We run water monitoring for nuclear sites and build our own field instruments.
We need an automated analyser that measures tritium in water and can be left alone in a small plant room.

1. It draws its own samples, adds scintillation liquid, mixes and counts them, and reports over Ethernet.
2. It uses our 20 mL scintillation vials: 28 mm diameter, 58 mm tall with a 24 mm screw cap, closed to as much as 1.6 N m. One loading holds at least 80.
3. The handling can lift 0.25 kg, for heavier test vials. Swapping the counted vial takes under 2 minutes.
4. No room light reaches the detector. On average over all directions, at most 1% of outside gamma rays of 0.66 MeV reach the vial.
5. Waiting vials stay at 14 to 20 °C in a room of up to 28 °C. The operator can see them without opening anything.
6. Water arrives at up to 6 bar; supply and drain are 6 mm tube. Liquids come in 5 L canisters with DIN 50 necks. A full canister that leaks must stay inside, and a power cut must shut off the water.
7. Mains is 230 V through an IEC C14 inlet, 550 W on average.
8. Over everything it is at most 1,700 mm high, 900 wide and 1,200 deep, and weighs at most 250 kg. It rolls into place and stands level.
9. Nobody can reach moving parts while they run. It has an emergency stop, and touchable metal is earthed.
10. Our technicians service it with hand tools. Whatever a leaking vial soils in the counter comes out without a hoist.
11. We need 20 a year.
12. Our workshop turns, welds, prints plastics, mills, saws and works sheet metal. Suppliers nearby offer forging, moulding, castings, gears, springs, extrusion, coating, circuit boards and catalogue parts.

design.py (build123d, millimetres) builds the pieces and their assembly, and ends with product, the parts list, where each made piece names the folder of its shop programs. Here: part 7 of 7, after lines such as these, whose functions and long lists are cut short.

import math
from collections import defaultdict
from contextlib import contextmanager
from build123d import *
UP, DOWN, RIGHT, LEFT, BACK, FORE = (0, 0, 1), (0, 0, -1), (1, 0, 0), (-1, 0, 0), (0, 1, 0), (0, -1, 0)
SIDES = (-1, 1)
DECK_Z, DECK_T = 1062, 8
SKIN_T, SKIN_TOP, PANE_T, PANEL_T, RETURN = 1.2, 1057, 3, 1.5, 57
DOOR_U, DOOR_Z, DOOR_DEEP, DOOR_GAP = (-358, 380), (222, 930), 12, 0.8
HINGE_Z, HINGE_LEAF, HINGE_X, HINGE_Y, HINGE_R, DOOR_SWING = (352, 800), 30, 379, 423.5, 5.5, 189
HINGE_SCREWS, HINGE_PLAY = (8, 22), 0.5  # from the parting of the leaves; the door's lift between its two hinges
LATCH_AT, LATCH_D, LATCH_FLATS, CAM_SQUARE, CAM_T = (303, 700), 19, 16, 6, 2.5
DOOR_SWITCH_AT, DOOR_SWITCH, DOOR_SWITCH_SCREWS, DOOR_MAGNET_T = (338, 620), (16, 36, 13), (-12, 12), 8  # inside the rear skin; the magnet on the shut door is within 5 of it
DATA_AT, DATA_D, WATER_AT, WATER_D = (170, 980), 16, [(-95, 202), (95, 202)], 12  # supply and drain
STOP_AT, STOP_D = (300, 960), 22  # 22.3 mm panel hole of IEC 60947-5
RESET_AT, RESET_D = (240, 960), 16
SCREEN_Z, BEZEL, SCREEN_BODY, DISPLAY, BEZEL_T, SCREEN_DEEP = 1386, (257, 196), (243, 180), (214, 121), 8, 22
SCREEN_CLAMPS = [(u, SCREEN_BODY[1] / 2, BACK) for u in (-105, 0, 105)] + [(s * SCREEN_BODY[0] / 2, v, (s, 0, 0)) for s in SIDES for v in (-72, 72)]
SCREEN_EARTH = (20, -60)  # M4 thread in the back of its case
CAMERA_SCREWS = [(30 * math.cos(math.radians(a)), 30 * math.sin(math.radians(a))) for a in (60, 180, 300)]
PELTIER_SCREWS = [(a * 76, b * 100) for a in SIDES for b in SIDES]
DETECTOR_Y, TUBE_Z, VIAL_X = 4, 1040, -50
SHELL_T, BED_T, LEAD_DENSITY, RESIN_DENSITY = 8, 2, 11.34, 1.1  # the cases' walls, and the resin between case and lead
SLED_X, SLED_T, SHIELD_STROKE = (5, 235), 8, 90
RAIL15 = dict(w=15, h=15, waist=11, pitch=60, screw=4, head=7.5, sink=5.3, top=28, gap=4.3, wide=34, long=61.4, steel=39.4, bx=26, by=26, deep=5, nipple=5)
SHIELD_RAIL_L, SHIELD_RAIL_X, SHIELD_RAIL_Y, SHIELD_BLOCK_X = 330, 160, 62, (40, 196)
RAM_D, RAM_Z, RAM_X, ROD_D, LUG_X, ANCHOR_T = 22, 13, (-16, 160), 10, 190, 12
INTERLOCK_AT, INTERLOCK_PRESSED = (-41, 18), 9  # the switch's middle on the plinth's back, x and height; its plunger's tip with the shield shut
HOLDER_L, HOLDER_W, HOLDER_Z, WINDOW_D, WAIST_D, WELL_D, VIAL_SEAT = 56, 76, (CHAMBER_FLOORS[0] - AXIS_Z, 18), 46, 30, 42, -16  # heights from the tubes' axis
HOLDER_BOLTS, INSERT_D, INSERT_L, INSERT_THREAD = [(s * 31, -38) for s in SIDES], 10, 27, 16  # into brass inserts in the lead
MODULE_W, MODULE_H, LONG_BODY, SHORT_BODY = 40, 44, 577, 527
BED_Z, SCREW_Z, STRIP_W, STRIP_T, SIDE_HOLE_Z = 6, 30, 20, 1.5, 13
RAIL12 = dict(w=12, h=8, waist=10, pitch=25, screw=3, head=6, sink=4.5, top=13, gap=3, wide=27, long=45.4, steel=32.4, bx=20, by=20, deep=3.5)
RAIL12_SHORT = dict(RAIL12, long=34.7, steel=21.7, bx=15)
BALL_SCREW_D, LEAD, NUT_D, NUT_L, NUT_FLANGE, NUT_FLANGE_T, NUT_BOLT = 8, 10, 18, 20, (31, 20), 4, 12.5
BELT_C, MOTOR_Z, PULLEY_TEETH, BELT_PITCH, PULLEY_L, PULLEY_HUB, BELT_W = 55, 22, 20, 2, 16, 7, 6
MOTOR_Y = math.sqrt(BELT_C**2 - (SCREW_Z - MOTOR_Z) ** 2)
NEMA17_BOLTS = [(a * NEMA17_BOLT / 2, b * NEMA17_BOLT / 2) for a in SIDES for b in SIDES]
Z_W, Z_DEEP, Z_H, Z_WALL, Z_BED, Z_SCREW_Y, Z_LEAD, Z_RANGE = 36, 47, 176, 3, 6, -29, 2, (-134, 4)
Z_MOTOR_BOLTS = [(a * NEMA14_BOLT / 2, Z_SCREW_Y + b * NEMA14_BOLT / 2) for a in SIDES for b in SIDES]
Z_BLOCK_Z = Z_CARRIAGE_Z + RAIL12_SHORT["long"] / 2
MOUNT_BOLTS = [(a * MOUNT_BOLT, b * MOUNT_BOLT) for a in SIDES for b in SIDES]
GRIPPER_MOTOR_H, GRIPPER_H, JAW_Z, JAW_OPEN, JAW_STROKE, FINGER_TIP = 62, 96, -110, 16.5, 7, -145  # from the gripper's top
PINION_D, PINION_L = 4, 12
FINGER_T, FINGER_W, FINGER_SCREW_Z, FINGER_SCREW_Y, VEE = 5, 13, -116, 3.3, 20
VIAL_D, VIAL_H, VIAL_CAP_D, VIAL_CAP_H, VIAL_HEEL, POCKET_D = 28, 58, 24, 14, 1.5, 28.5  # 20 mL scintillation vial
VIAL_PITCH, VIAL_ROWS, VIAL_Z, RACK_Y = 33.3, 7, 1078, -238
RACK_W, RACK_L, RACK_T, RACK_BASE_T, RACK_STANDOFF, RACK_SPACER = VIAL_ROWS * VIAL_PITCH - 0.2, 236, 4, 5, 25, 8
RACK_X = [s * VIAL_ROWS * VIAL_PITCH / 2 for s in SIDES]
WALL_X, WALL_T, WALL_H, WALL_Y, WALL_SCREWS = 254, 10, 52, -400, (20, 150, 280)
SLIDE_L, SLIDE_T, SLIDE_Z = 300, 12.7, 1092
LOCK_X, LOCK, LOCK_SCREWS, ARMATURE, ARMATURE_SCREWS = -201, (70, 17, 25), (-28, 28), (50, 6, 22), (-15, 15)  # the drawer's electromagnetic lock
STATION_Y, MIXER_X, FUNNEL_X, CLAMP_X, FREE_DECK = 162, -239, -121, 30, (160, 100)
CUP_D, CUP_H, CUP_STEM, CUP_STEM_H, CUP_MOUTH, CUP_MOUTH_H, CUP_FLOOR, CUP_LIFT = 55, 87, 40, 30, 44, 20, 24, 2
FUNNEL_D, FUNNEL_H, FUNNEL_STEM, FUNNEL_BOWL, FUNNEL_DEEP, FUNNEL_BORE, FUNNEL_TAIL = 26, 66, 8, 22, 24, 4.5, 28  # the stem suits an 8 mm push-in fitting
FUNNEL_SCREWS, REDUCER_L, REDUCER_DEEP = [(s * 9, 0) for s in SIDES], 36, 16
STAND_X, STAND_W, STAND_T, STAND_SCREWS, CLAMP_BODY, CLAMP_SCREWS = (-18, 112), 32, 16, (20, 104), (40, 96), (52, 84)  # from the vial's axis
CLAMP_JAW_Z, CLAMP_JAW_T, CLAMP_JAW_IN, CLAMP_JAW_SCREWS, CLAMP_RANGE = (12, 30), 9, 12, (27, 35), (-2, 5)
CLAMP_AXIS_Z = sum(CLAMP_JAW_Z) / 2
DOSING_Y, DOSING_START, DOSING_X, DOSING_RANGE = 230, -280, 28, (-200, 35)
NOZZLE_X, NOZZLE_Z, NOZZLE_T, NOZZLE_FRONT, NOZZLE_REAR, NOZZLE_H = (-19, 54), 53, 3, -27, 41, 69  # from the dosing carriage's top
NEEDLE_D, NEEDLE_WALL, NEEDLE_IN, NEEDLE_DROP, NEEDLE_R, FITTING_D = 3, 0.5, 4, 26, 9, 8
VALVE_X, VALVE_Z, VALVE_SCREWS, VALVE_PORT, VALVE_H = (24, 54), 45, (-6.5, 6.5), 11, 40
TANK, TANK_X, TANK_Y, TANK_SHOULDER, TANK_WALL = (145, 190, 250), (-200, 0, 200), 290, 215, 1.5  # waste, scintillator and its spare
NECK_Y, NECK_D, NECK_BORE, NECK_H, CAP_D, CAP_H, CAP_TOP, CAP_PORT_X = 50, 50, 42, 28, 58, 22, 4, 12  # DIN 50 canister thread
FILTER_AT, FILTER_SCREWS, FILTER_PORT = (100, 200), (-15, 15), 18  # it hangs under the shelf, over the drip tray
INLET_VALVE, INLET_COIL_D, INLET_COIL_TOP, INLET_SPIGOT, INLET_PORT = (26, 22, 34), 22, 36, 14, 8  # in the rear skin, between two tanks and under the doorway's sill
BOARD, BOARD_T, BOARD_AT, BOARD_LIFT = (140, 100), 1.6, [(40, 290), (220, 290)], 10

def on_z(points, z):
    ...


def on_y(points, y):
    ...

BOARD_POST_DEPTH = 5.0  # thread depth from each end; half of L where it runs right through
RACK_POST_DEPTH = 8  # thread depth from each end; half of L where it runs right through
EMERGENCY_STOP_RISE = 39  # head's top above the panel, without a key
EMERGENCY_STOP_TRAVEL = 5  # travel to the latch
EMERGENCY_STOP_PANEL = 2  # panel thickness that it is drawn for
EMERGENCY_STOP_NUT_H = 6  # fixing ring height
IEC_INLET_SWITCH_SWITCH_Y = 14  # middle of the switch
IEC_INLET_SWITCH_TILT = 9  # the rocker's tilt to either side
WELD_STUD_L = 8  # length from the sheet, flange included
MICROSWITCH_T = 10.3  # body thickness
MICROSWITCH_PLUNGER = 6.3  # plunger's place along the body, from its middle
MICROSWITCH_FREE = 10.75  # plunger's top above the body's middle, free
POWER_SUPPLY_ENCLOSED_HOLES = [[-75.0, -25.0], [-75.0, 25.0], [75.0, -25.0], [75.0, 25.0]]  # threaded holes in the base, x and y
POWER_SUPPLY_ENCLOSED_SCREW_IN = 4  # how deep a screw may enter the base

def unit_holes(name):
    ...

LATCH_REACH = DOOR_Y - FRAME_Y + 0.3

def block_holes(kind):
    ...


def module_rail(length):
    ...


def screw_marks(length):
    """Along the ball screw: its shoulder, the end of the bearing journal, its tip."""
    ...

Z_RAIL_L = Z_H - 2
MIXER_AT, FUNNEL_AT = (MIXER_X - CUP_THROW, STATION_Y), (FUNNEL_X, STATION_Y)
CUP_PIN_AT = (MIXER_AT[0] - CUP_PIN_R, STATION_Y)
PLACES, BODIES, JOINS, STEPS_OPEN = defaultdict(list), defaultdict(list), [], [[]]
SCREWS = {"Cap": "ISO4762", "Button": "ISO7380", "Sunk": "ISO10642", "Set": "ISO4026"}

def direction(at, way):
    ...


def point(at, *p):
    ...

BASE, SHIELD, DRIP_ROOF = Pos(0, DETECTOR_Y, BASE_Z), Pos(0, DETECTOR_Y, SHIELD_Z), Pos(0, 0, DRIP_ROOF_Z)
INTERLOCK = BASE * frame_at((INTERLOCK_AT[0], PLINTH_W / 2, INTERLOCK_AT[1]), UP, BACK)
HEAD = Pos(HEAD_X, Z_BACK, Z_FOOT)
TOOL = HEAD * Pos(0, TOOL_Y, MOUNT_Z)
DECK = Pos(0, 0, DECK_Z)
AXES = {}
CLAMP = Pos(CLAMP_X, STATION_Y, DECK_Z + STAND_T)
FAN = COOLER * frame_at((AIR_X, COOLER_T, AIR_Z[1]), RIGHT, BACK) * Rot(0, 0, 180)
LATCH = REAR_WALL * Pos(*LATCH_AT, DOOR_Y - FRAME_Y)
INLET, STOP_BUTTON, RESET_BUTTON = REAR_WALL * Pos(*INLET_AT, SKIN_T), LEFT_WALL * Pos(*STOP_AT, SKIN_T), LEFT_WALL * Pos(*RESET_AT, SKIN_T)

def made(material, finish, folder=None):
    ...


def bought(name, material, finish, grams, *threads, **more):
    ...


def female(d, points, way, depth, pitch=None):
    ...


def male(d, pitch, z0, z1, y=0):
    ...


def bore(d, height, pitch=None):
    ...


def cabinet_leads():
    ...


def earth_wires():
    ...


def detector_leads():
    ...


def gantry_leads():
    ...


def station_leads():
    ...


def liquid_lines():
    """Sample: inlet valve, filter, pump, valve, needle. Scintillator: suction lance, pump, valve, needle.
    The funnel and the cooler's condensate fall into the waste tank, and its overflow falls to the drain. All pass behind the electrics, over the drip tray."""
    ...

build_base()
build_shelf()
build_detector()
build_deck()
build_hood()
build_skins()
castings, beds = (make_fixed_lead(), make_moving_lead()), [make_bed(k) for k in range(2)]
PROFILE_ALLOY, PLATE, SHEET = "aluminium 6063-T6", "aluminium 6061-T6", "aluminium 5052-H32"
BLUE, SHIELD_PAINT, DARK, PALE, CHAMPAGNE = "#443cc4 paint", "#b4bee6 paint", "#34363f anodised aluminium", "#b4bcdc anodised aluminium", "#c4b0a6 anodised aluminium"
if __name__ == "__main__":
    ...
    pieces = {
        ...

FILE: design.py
        "Deck": made(PLATE, "#4b4e5c anodised aluminium"),
        "Rear panel": made(SHEET, "#8d92b4 paint"),
        "Tub": made(SHEET, "#8a4c94 paint"),
        "Pump panel": made(SHEET, "#e8872d paint"),
        "Cable tray": made(SHEET, "#dfe0ee anodised aluminium"),
        "Drawer tray": made(SHEET, PALE),
        "Z cover": made(SHEET, "#a8a8f0 anodised aluminium"),
        "Sled": made(PLATE, "#b8484c anodised aluminium"),
        "Tube plate": made(PLATE, "#b8484c anodised aluminium"),
        **{name: made(PLATE, "#96c8a0 anodised aluminium") for name in ("Vial holder", "Anchor")},
        "Holder lid": made("PA12", "#96c8a0 plastic"),
        "Tube collar": made(PLATE, "#3ca868 anodised aluminium"),
        **{name: made("brass C360", "brass") for name in ("Tube housing", "Eccentric")},
        "Reflector": made("PTFE", "white plastic"),
        **{name: made("PA12", "#34363f plastic") for name in ("Belt cover", "Bridge belt cover", "Conduit")},
        "Mixer cup": made("acetal (POM)", "#98f0b4 plastic"),
        "Funnel": made("acetal (POM)", "black plastic"),
        "Grip pad": made("rubber", "black rubber"),
        **{name: made("foam", "black rubber") for name in ("Light plug", "Fan shroud")},
        "Needle": made("stainless steel 316", "stainless steel"),
        "Finger": made("stainless steel 420", "blackened steel"),
        "Inlet cover": made("ABS V0", "black plastic"),
        **{name: made("foam", "#c8cce0 rubber") for name in ("Partition lining", "Side lining", "End lining")},
        "Motion board": made("FR4", "green"),
    }
    for name, piece in pieces.items():
        piece["folder"] = piece["folder"] or name.lower().replace(" ", "_")

    CASTOR, SCREEN = "levelling castor 63 mm, 250 kg, plate 66 x 66", "panel computer 10 inch with touchscreen, Ethernet, RS-485 and two USB ports, 24 V 15 W"
    MOTOR, Z_MOTOR = "NEMA 17 stepper motor with encoder (A, B and index), 42 x 68, 0.5 N m, 1.5 A", "NEMA 14 lead screw stepper motor with encoder, Tr8 x 2, 0.12 N m, 1 A, with nut"
    HAND = "rotary gripper 38 mm with two servo motors, RS-485, 24 V 30 W: wrist geared 40 to 1, 1.5 N m at 60 rpm; rack and pinion jaws on a self-locking worm, 200 N"
    VICE = "parallel gripper with servo motor, RS-485, 24 V 15 W: rack and pinion jaws on a self-locking worm, 200 N, 7 a jaw"
    RAM, TUBE = "tubular linear actuator 22 mm, self-locking stepper, 24 V, 100 stroke, 60 N at 10 mm/s", "photomultiplier 51 mm, bialkali, with socket and divider, 1500 V"
    SLIDE, PUMP = "ball-bearing drawer slide 35 x 300, full extension, 25 kg", "peristaltic pump with NEMA 11 stepper, 24 V, 30 mL/min, push-in ports for 3 mm tube"
    HINGES = "in-line pin hinge 60 mm, right hand", "in-line pin hinge 60 mm, left hand"
    QUARTER, RESET, STOP = "quarter-turn latch 19 mm, square key", "push button 16 mm, momentary, 1 NO, 24 V 2 A", "emergency stop button 22 mm, 30 mm head, twist release, 2 NC"
    MAINS, SUPPLY = "IEC appliance inlet with switch and fuse, C14, 10 A, screwed", "enclosed power supply 24 V 600 W, 25 A, 225 x 124 x 41"
    MICRO = "microswitch V3, pin plunger, 5 A, 4.8 mm tabs"
    DOOR_GUARD = "magnetic safety switch 24 V, two reed contacts, with its magnet, makes at 8 mm"
    FOUNDRY = "shield casting in low-activity lead 99.99, from a lead founder to this shape, seam machined, lacquered"
    LEADS = f"{FOUNDRY}: fixed half, with two cast-in M4 inserts", f"{FOUNDRY}: moving half"
    CATCH, BLOWER = "magnetic catch 32 x 13, strike plate 30 x 12, 3 kg", "axial fan 80 x 80 x 25, 24 V, 64 m3/h"
    rails = {"Long": (RAIL12, module_rail(LONG_BODY), 0.65, 54), "Short": (RAIL12, module_rail(SHORT_BODY), 0.65, 54), "Z": (RAIL12_SHORT, Z_RAIL_L, 0.65, 34), "Shield": (RAIL15, SHIELD_RAIL_L, 1.45, 180)}
    for use, (kind, length, grams_a_mm, grams) in rails.items():
        name = f"profile rail and carriage {kind['w']}, carriage {kind['long']}, {length} long"
        pieces[f"{use} rail"] = bought(name, "bearing steel", "ground steel", round(grams_a_mm * length))
        pieces[f"{use} block"] = bought(name, "bearing steel", "ground steel", grams, female(kind["screw"], on_z(block_holes(kind), kind["top"]), UP, kind["deep"]))
    for size, length in (("Long", LONG_BODY), ("Short", SHORT_BODY)):
        name, (shoulder, journal, _) = f"ball screw and nut {BALL_SCREW_D} x {LEAD}, thread {length} long", screw_marks(length)
        pieces[f"{size} ball screw"] = bought(name, "bearing steel", "bright steel", round(0.38 * length), male(BALL_SCREW_D, LEAD, 0, shoulder), male(6, 0.75, journal - 5, journal))
        pieces[f"{size} ball nut"] = bought(name, "bearing steel", "grey steel", 45, female(BALL_SCREW_D, [(0, 0, NUT_FLANGE_T)], UP, NUT_L + NUT_FLANGE_T, LEAD))
    for name, rating, grams in (
        ("Detector supply", "linear power supply 12 V 25 W, low noise, shrouded terminals", 900),
        ("High voltage unit", "two-channel high voltage module 12 V to 1500 V, 2 W", 250), ("Preamplifier", "two-channel preamplifier 12 V 1 W", 120),
        ("Analyser", "multichannel analyser with delay and coincidence unit, 12 V 8 W, USB", 650), ("Mains filter", "mains filter 230 V 6 A, shrouded terminals", 180),
    ):
        pieces[name] = bought(rating, "aluminium", "aluminium", grams, female(4, on_z(unit_holes(name), 0), DOWN, 6))
    for name, rating, grams in (
        ("Breaker", "residual-current breaker 230 V 6 A 30 mA, DIN clip", 200), ("Safety relay", "safety relay 24 V, two channels, DIN clip", 180),
        ("Contactor", "contactor 24 V coil, 16 A, with auxiliary contacts, DIN clip", 300), ("Terminals", "terminal blocks 12 way, 32 A, with fuses of 15, 10 and 3 A, DIN clip", 130),
        ("Earth terminals", "earth terminal blocks 9 way, 4 mm2, DIN clip", 150),
    ):
        pieces[name] = bought(rating, "pa6", "grey plastic", grams)
    for name, d, pitch, grams, what in (("Needle union", FITTING_D, 1.25, 8, "bulkhead compression union M8 for 3 mm tube"), ("Water union", WATER_D, 1, 25, "bulkhead union M12 for 6 mm tube"),
                                        ("Data socket", DATA_D, 1.5, 20, "panel socket M16, Ethernet")):
        pieces[name] = bought(what, "stainless steel 316", "stainless steel", grams, male(d, pitch, 0, -10))
    pieces |= {
        "Water union nut": bought("panel nut M12 x 1", "stainless steel 316", "stainless steel", 4, bore(WATER_D, 4, 1)),
        "Data socket nut": bought("panel nut M16 x 1.5", "brass", "nickel", 6, bore(DATA_D, 4, 1.5)),
        "Castor body": bought(CASTOR, "aluminium", "#c8cce0 paint", 750, female(18, [(0, 0, 42)], UP, 20, 1.5)),
        "Castor wheel": bought(CASTOR, "pa6", "#e0e4f4 plastic", 90),
        "Castor foot": bought(CASTOR, "steel", "#8c90a8 plastic", 260, male(18, 1.5, 42, 14)),
        "Hammer nut M4": bought("spring-loaded hammer nut M4 for an 8 mm slot, 9 deep", "mild steel", "zinc steel", 4, female(4, [(0, 0, 1.6)], UP, 5.8)),
        "Hammer nut M6": bought("hammer nut for profile 30, slot 8, M6, steel", "mild steel", "zinc steel", 3.3, female(6, [(0, 0, 1.6)], UP, 5.8)),
        "Skin screw": {"bought": "ISO7380 M4x8", "finish": BLUE},
        "Earth stud": bought("weld stud M4 x 8, ISO 13918 PT, aluminium AlMg3", "aluminium", "aluminium", 0.25, male(4, 0.7, 2, WELD_STUD_L)),
        "Lock washer": bought("serrated lock washer DIN 6798 A 4.3", "spring steel", "zinc steel", 0.1),
        "Contact washer": bought("toothed contact washer 4.1 x 14 x 1", "spring steel", "zinc steel", 1.1),
        "Earth lug": bought("crimp ring terminal M4, 1.5 mm2", "copper", "tin", 0.6),
        "Clinch nut": {"bought": "CLINCH M4"},
        "Heat insert": {"bought": "INSERT M3x6"},
        "Motor supply": bought(SUPPLY, "aluminium", "aluminium", 980, female(4, on_z(POWER_SUPPLY_ENCLOSED_HOLES, 0), DOWN, POWER_SUPPLY_ENCLOSED_SCREW_IN)),
        "Supply cover": bought(SUPPLY, "pc", "clear", 2.6),
        "Fan frame": bought(BLOWER, "pbt, glass-filled", "black plastic", 43.5),
        "Fan rotor": bought(BLOWER, "pbt, glass-filled, on a steel ring magnet", "dark grey plastic", 30),
        "Fan leads": bought(BLOWER, "copper wire in pvc", "red and black plastic", 0.18),
        "Catch housing": bought(CATCH, "abs", "black plastic", 2),
        "Catch magnet": bought(CATCH, "ferrite magnet between mild steel poles", "zinc steel", 5.5),
        "Catch strike": bought(CATCH, "mild steel", "zinc steel", 3.2),
        "Catch spacer": bought("spacer sleeve 3.2 x 6 x 15", "aluminium", "black anodised aluminium", 0.8),
        "Lock magnet": bought("electromagnetic cabinet lock 70 x 17 x 25, 24 V 2 W, 300 N", "steel", "zinc steel", 170, female(3, [(x, LOCK[1] / 2, -LOCK[2] / 2) for x in LOCK_SCREWS], DOWN, 9)),
        "Lock armature": bought("armature plate 50 x 22 x 6 for an electromagnetic lock", "mild steel", "zinc steel", 50, female(3, [(x, -ARMATURE[1], 0) for x in ARMATURE_SCREWS], FORE, ARMATURE[1])),
        "Reducer": bought("push-in reducer 8 to 6 mm, with toothed collets", "pbt", "black plastic", 5),
        **{f"Bushing {d}": bought(f"snap bushing for a {d} mm hole, 8 mm panel, nylon", "pa6", "#34363f plastic", grams, flexible=True) for d, grams in ((30, 1.6), (22, 1.1))},
        "Drawer switch": bought("magnetic safety switch 24 V, two reed contacts", "pbt", "#5a58d8 plastic", 6),
        "Nut M3": {"bought": "ISO4032 M3"},
        "Nut M4": {"bought": "ISO4032 M4"},
        "Nut M8": {"bought": "ISO4035 M8"},
        "Lock nut": {"bought": "ISO4035 M6x0.75"},
        "Bumper": {"bought": "FOOT 8x2"},
        "Magnet": {"bought": "MAGNET 6x3"},
        **{f"Bearing {size} {ring}": {"bought": f"BEARING {size}"} for size in (686, 696, 6801) for ring in ("inner", "outer")},
        **{f"Diamond pin 3x{length}": bought(f"straight diamond locating pin 2.98 x {length}, hardened and ground", "bearing steel", "ground steel", grams) for length, grams in ((10, 0.5), (16, 0.7))},
        "Bearing spacer": bought("shim ring 6 x 8.5 x 2", "steel", "bright steel", 0.4),
        "Board standoff": bought("hexagon standoff M3 x 10, female-female, 5.5 across flats, brass", "brass", "brass", 1.76, female(3, [(0, 0, 0)], DOWN, BOARD_POST_DEPTH), female(3, [(0, 0, BOARD_LIFT)], UP, BOARD_POST_DEPTH)),
        "Rack standoff": bought("hexagon standoff M3 x 25, female-female, 5.5 across flats, brass", "brass", "brass", 4.82, female(3, [(0, 0, 0)], DOWN, RACK_POST_DEPTH), female(3, [(0, 0, RACK_STANDOFF)], UP, RACK_POST_DEPTH)),
        "Rack spacer": bought("spacer sleeve 3.2 x 6 x 8", "brass", "brass", 1.3),
        **{name: bought(what, "HDPE", "white plastic", 210, male(NECK_D, 4, TANK_SHOULDER + 6, TANK_SHOULDER + NECK_H, NECK_Y))
           for name, what in (("Tank", "canister 5 L, DIN 50 thread"), ("Waste tank", "canister 5 L, DIN 50 thread, with a push-in overflow port for 6 mm tube"))},
        **{name: bought(what, "PP", "grey plastic", grams, female(NECK_D, [(0, 0, 0)], UP, CAP_H - CAP_TOP, 4)) for name, what, grams in (
            ("Tank cap", "canister cap DIN 50", 18), ("Waste cap", "vented canister cap DIN 50, with two push-in ports for 6 mm tube and a float switch", 45),
            ("Suction lance", "suction lance 240 long on a vented cap DIN 50, with foot strainer, push-in port for 3 mm tube and a float switch", 70))},
        "Leak sensor": bought("optical leak sensor 5 V, open collector", "PP", "black plastic", 12),
        "Roof drain": bought("flush drain fitting M12 with seal, push-in for 6 mm tube", "PP", "grey plastic", 3, male(WATER_D, 1, 0, -16)),
        "Inlet filter": bought("water filter 5 micron with pressure regulator, 10 bar, push-in ports for 6 mm tube in and 3 mm out", "PP", "white plastic", 220, female(4, [(x, 0, 0) for x in FILTER_SCREWS], DOWN, 8)),
        "Inlet valve": bought("bulkhead solenoid valve 2/2, normally closed, 10 bar, M12, push-in ports for 6 mm tube, 24 V 3 W", "stainless steel 316", "stainless steel", 140, male(WATER_D, 1, 0, INLET_SPIGOT)),
        "Valve": bought("solenoid isolation valve 2/2, PTFE wetted, ports for 3 mm tube, 24 V 3 W", "PTFE", "#8c8e9c plastic", 60, female(3, [(x, 0, 0) for x in VALVE_SCREWS], DOWN, 6)),
        "DIN rail": bought("DIN rail 35 x 7.5, 300 long", "steel", "zinc steel", 100),
        "Actuator case": bought(RAM, "aluminium", "#58b858 paint", 220, female(5, [(0, 0, 0)], DOWN, 10)),
        "Actuator rod": bought(RAM, "stainless steel", "stainless steel", 60, female(5, [(0, 0, 0)], UP, 12)),
        "Sensor": bought("reflective photo sensor 5 V, open collector", "pbt", "#5a58d8 plastic", 6),
        "Slot sensor": bought("slotted photo sensor 5 mm, 5 V, open collector", "pbt", "#5a58d8 plastic", 5),
        "Interlock switch": bought(MICRO, "pbt", "black plastic", 6.1),
        "Interlock plunger": bought(MICRO, "pbt", "red plastic", 0.1),
        **{f"{which} lead": bought(name, "lead", "#9aa0bc paint", round(LEAD_DENSITY * casting.volume / 1000, -2)) for which, name, casting in zip(("Fixed", "Moving"), LEADS, castings)},
        "Holder insert": bought(LEADS[0], "brass", "brass", 16, female(4, [(0, 0, 0)], UP, INSERT_THREAD)),
        **{f"{which} bed": bought("black epoxy casting resin, two-part, cold-curing", "epoxy resin", "black plastic", round(RESIN_DENSITY * bed.volume / 1000, -1)) for which, bed in zip(("Fixed", "Moving"), beds)},
        "Lift plug": {"bought": "ISO4026 M8x12", "finish": SHIELD_PAINT},
        "Coupler": bought("twin coaxial push-on coupler, one way 2 kV and one 50 ohm", "brass", "nickel", 40),
        "Home switch": bought("Hall switch 5 V, open collector", "pbt", "black plastic", 4),
        "Light seal": bought("black open-cell polyurethane foam tape 8 x 4.5, self-adhesive", "foam", "black rubber", 4),
        "Photomultiplier": bought(TUBE, "glass", "glass", 130),
        "Tube socket": bought(TUBE, "aluminium", "#a884b8 paint", 150),
        "Motor flange": bought(MOTOR, "aluminium", "#c8d0f0 aluminium", 45, female(3, on_z(NEMA17_BOLTS, 0), UP, 5)),
        "Motor stator": bought(MOTOR, "steel", "#34363f paint", 290),
        "Motor rotor": bought(MOTOR, "steel", "bright steel", 85),
        "Pulley": bought("timing pulley GT2, 20 teeth, 6 mm belt, bore 5", "aluminium 6061", "aluminium", 6, female(3, [(8, 0, PULLEY_HUB / 2)], RIGHT, 5.5)),
        "Belt": bought("timing belt round-tooth 2 mm, 6 wide, endless, 150 long, 75 teeth", "rubber", "black rubber", 1.2, flexible=True),
        "Z motor": bought(Z_MOTOR, "steel", "#34363f paint", 150, female(3, on_z(Z_MOTOR_BOLTS, 0), DOWN, 4.5)),
        "Z screw": bought(Z_MOTOR, "stainless steel", "bright steel", 75, male(8, Z_LEAD, -2, 4 - Z_H)),
        "Z nut": bought(Z_MOTOR, "brass", "brass", 13, female(8, [(0, 0, 3.5)], UP, 15, Z_LEAD)),
        "Gripper motor": bought(HAND, "aluminium", "#747684 anodised aluminium", 330, female(3, on_z(MOUNT_BOLTS, 0), UP, 7)),
        "Gripper gearcase": bought(HAND, "aluminium", DARK, 200),
        "Gripper rotor": bought(HAND, "steel", "black steel", 110),
        "Gripper jaw": bought(HAND, "steel", "black steel", 15, female(3, [(JAW_OPEN, s * FINGER_SCREW_Y, FINGER_SCREW_Z) for s in SIDES], RIGHT, 7)),
        "Gripper pinion": bought(HAND, "steel", "black steel", 1),
        "Clamp pinion": bought(VICE, "steel", "black steel", 1),
        "Clamp body": bought(VICE, "aluminium", DARK, 260, female(4, [(x, 0, 0) for x in CLAMP_SCREWS], DOWN, 8)),
        "Clamp slider": bought(VICE, "steel", "black steel", 22, female(3, [(x, CLAMP_JAW_IN, 0) for x in CLAMP_JAW_SCREWS], BACK, 8)),
        "Pump head": bought(PUMP, "PP", "#d8e428 plastic", 35),
        "Pump motor": bought(PUMP, "steel", "black paint", 170),
        "Slide outer": bought(SLIDE, "zinc steel", "zinc steel", 111),
        "Slide middle": bought(SLIDE, "zinc steel", "zinc steel", 105),
        "Slide inner": bought(SLIDE, "zinc steel", "zinc steel", 84),
        "Vial": bought("scintillation vial 20 mL with screw cap", "HDPE", "#6462dc plastic", 8, prop=True),
        "Clamped vial": bought("scintillation vial 20 mL with screw cap, natural", "HDPE", "#c8d2f5 plastic", 8, prop=True),
        "Camera": bought("dome camera 76 mm, USB, 5 V 2 W", "ABS", "#34363f plastic", 160, female(3, on_z(CAMERA_SCREWS, 0), UP, 8)),
        "Peltier unit": bought("thermoelectric air cooler 24 V 11 A, 190 W of cooling, with fans, drip tray and thermostat", "aluminium", "aluminium", 5500, female(4, on_y(PELTIER_SCREWS, 0), FORE, 6)),
        "Screen case": bought(SCREEN, "aluminium", "#d4d4d8 aluminium", 950, female(4, [(*SCREEN_EARTH, -PANE_T - SCREEN_DEEP)], DOWN, 8), *[female(3, [(u, v, -19)], way, 6) for u, v, way in SCREEN_CLAMPS]),
        "Screen glass": bought(SCREEN, "glass", "#101010 plastic", 60),
        "Screen display": bought(SCREEN, "glass", "#41435a plastic", 190),
        "Screen clamp": bought("panel clamp with jack screw", "steel", "zinc steel", 18),
        "Stop button body": bought(STOP, "pa6", "black plastic", 14, male(STOP_D, 1.5, -13, -0.5)),
        "Stop button head": bought(STOP, "pa6", "red plastic", 9),
        "Stop button nut": bought(STOP, "pa6", "grey plastic", 4, female(STOP_D, [(0, 0, -EMERGENCY_STOP_PANEL)], UP, EMERGENCY_STOP_NUT_H, 1.5)),
        "Stop contacts": bought(STOP, "pa6", "grey plastic", 28),
        "Reset button body": bought(RESET, "stainless steel", "stainless steel", 14, male(RESET_D, 1, 0, -14)),
        "Reset button cap": bought(RESET, "pc", "blue plastic", 1),
        "Reset button nut": bought("panel nut M16 x 1", "brass", "nickel", 3, bore(RESET_D, 3, 1)),
        "Mains inlet": bought(MAINS, "pa6", "black plastic", 28),
        "Mains rocker": bought(MAINS, "pc", "red plastic", 1.5),
        "Grommet": bought("rubber grommet for a 20 mm hole, 20 x 15, 1.5 mm panel", "rubber", "black rubber", 1.9, flexible=True),
        "Chain bracket": bought("end bracket with strain relief comb for an energy chain 10 x 20", "pa6", "black plastic", 4),
        **{name: bought(hinge, "zinc", "#c03c10 paint", 50) for name, hinge in zip(("Hinge pin leaf", "Hinge top leaf"), HINGES)},
        **{name: bought(hinge, "zinc", "#d0443c paint", 50, female(3, [(-DOOR_U[0] - HINGE_X, 0, d) for d in HINGE_SCREWS], LEFT, 9))
           for name, hinge in zip(("Hinge door leaf", "Hinge top door leaf"), HINGES)},
        "Latch body": bought(QUARTER, "zinc", "chrome", 20, male(LATCH_D, 1, 0, -11)),
        "Latch plug": bought(QUARTER, "zinc", "chrome", 10, female(4, [(0, 0, 0.3 - CAM_T - LATCH_REACH)], DOWN, 9)),
        "Latch nut": bought("panel nut M19 x 1", "steel", "zinc steel", 5, bore(LATCH_D, 4, 1)),
        "Latch cam": bought("latch cam 32 mm", "steel", "zinc steel", 12),
        "Door switch": bought(DOOR_GUARD, "pbt", "#5a58d8 plastic", 20, female(3, [(0, z, 0) for z in DOOR_SWITCH_SCREWS], UP, 8)),
        "Door magnet": bought(DOOR_GUARD, "pbt", "#5a58d8 plastic", 12),
    }
    for name in PLACES:
        if " screw M" in name:
            pieces[name] = {"bought": f"{SCREWS[name.split()[0]]} {name.split()[-1]}"}
        elif name.startswith("Dowel"):
            pieces[name] = {"bought": f"ISO2338 {name.split()[-1]}"}

    def joint(name, kind, on, moves, at, axis, span=None, **more):
        return {"name": name, "type": kind, "on": on, "moves": moves, "at": list(at), "axis": list(axis), **({"range": list(span)} if span else {}), **more}

    joints, couples, drives, stops = [], [], [], []
    for name, speed in (("y", 200), ("x", 200), ("dosing", 100)):
        axis = AXES[name]
        way, screw_at = direction(axis["at"], RIGHT), point(axis["at"], 0, 0, SCREW_Z)
        joints += [joint(name, "slide", axis["on"], axis["moves"], screw_at, way, axis["range"]),
                   joint(f"{name} screw", "hinge", axis["on"], f"{name} screw", screw_at, way),
                   joint(f"{name} motor", "hinge", axis["on"], f"{name} motor", point(axis["at"], 0, MOTOR_Y, MOTOR_Z), way)]
        couples += [{"follows": f"{name} screw", "drive": name, "ratio": -360 / LEAD, "between": axis["spindle"], "unit": True},
                    {"follows": f"{name} motor", "drive": f"{name} screw", "between": axis["pulleys"][::-1], "belt": axis["belt"]}]
        stops += [{"joint": name, "at": end, "between": pair} for end, pair in zip(axis["range"], axis["stops"])]
        drives.append({"joint": name, "by": axis["motor"], "rated": 90, "peak": 150, "speed": speed})  # 0.17 N m through the belt on a lead of 10
    tool, clamp = point(TOOL, 0, 0, JAW_Z), point(CLAMP, CLAMP_BODY[0], 0, CLAMP_AXIS_Z)

    def over(x, y):
        return {"x": x - tool[0], "y": y - tool[1]}

    joints += [
        joint("z", "slide", "x carriage", "z table", point(HEAD, 0, Z_SCREW_Y, Z_BLOCK_Z), UP, Z_RANGE, after=over(*FREE_DECK)),
        joint("z screw", "hinge", "x carriage", "z screw", point(HEAD, 0, Z_SCREW_Y, Z_H), UP),
        joint("wrist", "hinge", "z table", "wrist", tool, UP),
        joint("grip", "slide", "wrist", "right jaw", tool, LEFT, (0, JAW_STROKE)),
        joint("grip pinion", "hinge", "wrist", "grip pinion", tool, UP),
        joint("left grip", "slide", "wrist", "left jaw", tool, RIGHT, (0, JAW_STROKE)),
        joint("shield", "slide", "frame", "shield", point(BASE, LUG_X, 0, RAM_Z), RIGHT, (0, SHIELD_STROKE)),
        joint("interlock", "slide", "frame", "interlock", point(INTERLOCK, MICROSWITCH_PLUNGER, INTERLOCK_PRESSED, MICROSWITCH_T / 2), RIGHT, (-0.4, MICROSWITCH_FREE - INTERLOCK_PRESSED)),
        joint("mixer", "hinge", "frame", "mixer", (*MIXER_AT, DECK_Z), UP),
        joint("cup", "hinge", "mixer", "cup", (MIXER_X, STATION_Y, DECK_Z), UP),
        joint("vial", "hinge", "frame", "vial", point(CLAMP, 0, 0, 0), UP, lifts_off=True),  # it only stands between the jaws
        joint("clamp", "slide", "frame", "rear clamp jaw", clamp, BACK, CLAMP_RANGE),  # it shuts by force: on a 28 vial at 0, on a 27 vial at -0.5
        joint("clamp pinion", "hinge", "frame", "clamp pinion", clamp, LEFT),
        joint("front clamp", "slide", "frame", "front clamp jaw", clamp, FORE, CLAMP_RANGE),
        joint("left slide", "slide", "frame", "left slide", (SLIDE_T / 2 - WALL_X, WALL_Y, SLIDE_Z), FORE, (0, SLIDE_L / 2), holds_by="hand", after={"right slide": SLIDE_L / 2}),  # both middle rails come along with the drawer
        joint("right slide", "slide", "frame", "right slide", (WALL_X - SLIDE_T / 2, WALL_Y, SLIDE_Z), FORE, (0, SLIDE_L / 2), holds_by="hand"),
        joint("drawer", "slide", "right slide", "drawer", (WALL_X - SLIDE_T / 2, WALL_Y, SLIDE_Z), FORE, (0, SLIDE_L / 2), holds_by=["Catch magnet-1", "Catch strike-1"], comes_out=True),  # once the slides' levers are pressed
        *[joint(f"wheel {k + 1}", "hinge", "frame", f"wheel {k + 1}", point(at, 0, 0, 0), RIGHT) for k, at in enumerate(PLACES["Castor wheel"])],  # each castor also swivels, and its foot screws up
        joint("fan", "hinge", "frame", "fan", point(FAN, 0, 0, 0), BACK),
        joint("stop button", "slide", "frame", "stop button", point(STOP_BUTTON, 0, 0, EMERGENCY_STOP_RISE), RIGHT, (0, EMERGENCY_STOP_TRAVEL)),
        joint("reset button", "slide", "frame", "reset button", point(RESET_BUTTON, 0, 0, 0), RIGHT, (0, 2)),
        joint("mains switch", "hinge", "frame", "mains switch", point(INLET, 0, IEC_INLET_SWITCH_SWITCH_Y, 2), direction(INLET, BACK), (0, 2 * IEC_INLET_SWITCH_TILT)),
        joint("latch", "hinge", "door", "latch", point(LATCH, 0, 0, 0), BACK, (0, 90), holds_by=["Latch body-1", "Latch plug-1"]),
        joint("door", "hinge", "frame", "door", (HINGE_X, HINGE_Y, HINGE_Z[0]), DOWN, (0, DOOR_SWING), holds_by="hand", after={"latch": 90}),
    ]
    RACK_RATIO = math.pi * PINION_D / 360
    couples += [
        {"follows": "z screw", "drive": "z", "ratio": -360 / Z_LEAD, "between": ["Z screw-1", "Z nut-1"], "unit": True},
        {"follows": "grip pinion", "drive": "grip", "ratio": 1 / RACK_RATIO, "between": ["Gripper pinion-1", "Gripper jaw-1"], "unit": True},
        {"follows": "left grip", "drive": "grip pinion", "ratio": RACK_RATIO, "between": ["Gripper jaw-2", "Gripper pinion-1"], "unit": True},
        {"follows": "clamp pinion", "drive": "clamp", "ratio": 1 / RACK_RATIO, "between": ["Clamp pinion-1", "Clamp slider-1"], "unit": True},
        {"follows": "front clamp", "drive": "clamp pinion", "ratio": RACK_RATIO, "between": ["Clamp slider-2", "Clamp pinion-1"], "unit": True},
    ]
    drives += [
        {"joint": "z", "by": ["Z motor-1", "Z screw-1"], "rated": 55, "peak": 90, "speed": 40},
        {"joint": "wrist", "by": ["Gripper gearcase-1", "Gripper rotor-1"], "rated": 1.5, "peak": 2, "speed": 360},  # a 22-400 cap is closed at 1 to 1.6 N m; 0.05 N m geared 40 to 1, at 75%
        {"joint": "grip", "by": ["Gripper rotor-1", "Gripper pinion-1"], "rated": 200, "peak": 200, "speed": 6},  # the teeth pass 2 N m at a friction of 0.4
        {"joint": "shield", "by": ["Actuator case-1", "Actuator rod-1"], "rated": 60, "peak": 75, "speed": 10},  # 1.7 W at the shaft, through a screw of 35%; rails, seal and switch ask about 35 N
        {"joint": "mixer", "by": list(AXES["mixer"]), "rated": 0.2, "peak": 0.5, "speed": 5400},
        {"joint": "clamp", "by": ["Clamp body-1", "Clamp pinion-1"], "rated": 200, "peak": 200, "speed": 10},  # the pads pass 3.6 N m at a friction of 0.6
    ]

    def down_to(vial_foot):
        """The fingers then lap the cap by 12."""
        return {"z": vial_foot + VIAL_H - 12 - point(TOOL, 0, 0, FINGER_TIP)[2]}

    def needle(k, x):
        return {"dosing": x - DOSING_X - NOZZLE_X[k]}

    raised, gripped, let_go = {"z": Z_RANGE[1]}, {"grip": 5.7}, {"grip": 3}
    # Supply: 230 V from the fused inlet, through breaker and filter, to two supplies. Earth: from the inlet to the rear skin and the shelf, and by the
    #   earth terminals to the door, the other skins, the frame, the deck, the screen, and the rear panel with the cooler box.
    # 24 V, 25 A: to the terminals. 15 A fuse: the cooler (11 A). 3 A fuse: its box's fan, panel computer (0.7 A), safety relay, and each board's
    #   logic inlet (0.3 A), which feeds controller, encoders, sensors and drawer lock. A stop loses no count.
    # 24 V switched, 10 A fuse, 8 A peak: from the contactor to each board's drive inlet (5 A fuse), for drivers, valves and the tool plug (2 A fuse). The stop
    #   button and the switches of drawer and rear door open it through the safety relay, and the reset button closes it. The bus leads carry data and 0 V only.
    # Gantry board: drivers 1 to 4 (2 A rms each, 0.5 A at rest) for the Y, X, Z and dosing motors (1.5 A), with their encoders in the same leads; four home
    #   switches; the contactor's auxiliary contact; the drawer lock, let go only when the hand is parked; 24 V and RS-485 to the rotary gripper, which has
    #   its own drivers; the leak sensor and the inlet valve, which is open only while a sample is drawn, and shuts on a leak, a stop or a loss of power.
    # Station board: drivers for the mixer (homed on its encoder's index), the shield's actuator and two pumps; three shield sensors; two float switches, which
    #   stop the pumps as a leak does; both dosing valves; 24 V and RS-485 to the clamp; RS-485 to the gantry board and the panel computer.
    # Panel computer: one USB lead to the analyser, and one that feeds the camera (5 V, 0.4 A) and brings its video; Ethernet to the rear socket.
    # 12 V, 2 A, quiet: analyser, preamplifier and high voltage unit. The last is fed through the interlock switch's make contact, so it is dead unless the shield
    #   is shut, whatever the boards do.
    # No axis has a brake: the Z screw, the shield's actuator and both pairs of jaws lock themselves, and the others lie level.
    cables = cabinet_leads() + earth_wires() + detector_leads() + gantry_leads() + station_leads() + liquid_lines()
    valve = PLACES["Inlet valve"][0]
    flows = [
        {"of": "water", "bar": 6, "in": point(valve, 0, 0, INLET_SPIGOT - 2), "out": point(valve, 0, 0, 2 - INLET_VALVE[2] - INLET_PORT), "bore": 4},
        {"of": "water", "bar": 0, "in": point(DECK, *FUNNEL_AT, FUNNEL_H - 2), "out": point(PLACES["Reducer"][0], 0, 0, REDUCER_DEEP - REDUCER_L + 2), "bore": 3},
    ]
    product = {
        "name": "Automated tritium-in-water monitor",
        "yearly": 20,
        "pieces": pieces,
        "bodies": dict(BODIES),
        "joins": JOINS,
        "joints": joints,
        "couples": couples,
        "loops": [{"type": "slot", "between": ["cup", "frame"], "at": [*CUP_PIN_AT, DECK_Z + CUP_LIFT + 1], "axis": list(UP), "along": list(RIGHT)}],
        "stops": stops,
        "followers": [{"joint": "interlock", "between": ["Interlock plunger-1", "Striker-1"], "toward": 1}],
        "drives": drives,
        "tools": [{"on": "Finger-1", "at": point(TOOL, 0, 0, FINGER_TIP), "payload_kg": 0.25}],
        "cables": cables,
        "order": STEPS_OPEN[0],
        "show": [
            {"move": {**over(RACK_X[1] + VIAL_PITCH, RACK_Y + 2 * VIAL_PITCH), **let_go, **needle(0, FUNNEL_X), "clamp": CLAMP_RANGE[1]}, "seconds": 1},
            {"move": down_to(VIAL_Z), "seconds": 0.4},
            {"move": gripped, "seconds": 0.2},
            {"move": raised, "seconds": 0.4},
            {"move": over(CLAMP_X, STATION_Y), "seconds": 0.8},
            {"move": down_to(VIAL_Z), "seconds": 0.4},
            {"move": {"clamp": 0}, "seconds": 0.2},
            {"move": {"wrist": 450, **down_to(VIAL_Z + 4)}, "seconds": 0.5},
            {"move": raised, "seconds": 0.3},
            {"move": {**over(MIXER_X, STATION_Y), **needle(0, CLAMP_X)}, "seconds": 0.7},
            {"move": {**needle(1, CLAMP_X), "mixer": 720}, "seconds": 0.5},
            {"move": {**over(VIAL_X, DETECTOR_Y), "shield": SHIELD_STROKE}, "seconds": 0.8},
            {"move": down_to(TUBE_Z + VIAL_SEAT), "seconds": 0.5},
            {"move": let_go, "seconds": 0.2},
            {"move": raised, "seconds": 0.4},
            {"move": {"x": 0, "y": 0, "shield": 0}, "seconds": 0.7},
        ],
        "spec": {"grams": 250000, "size": [None, None, 1700], "volts": 230, "watts": 550, "flows": flows},
    }
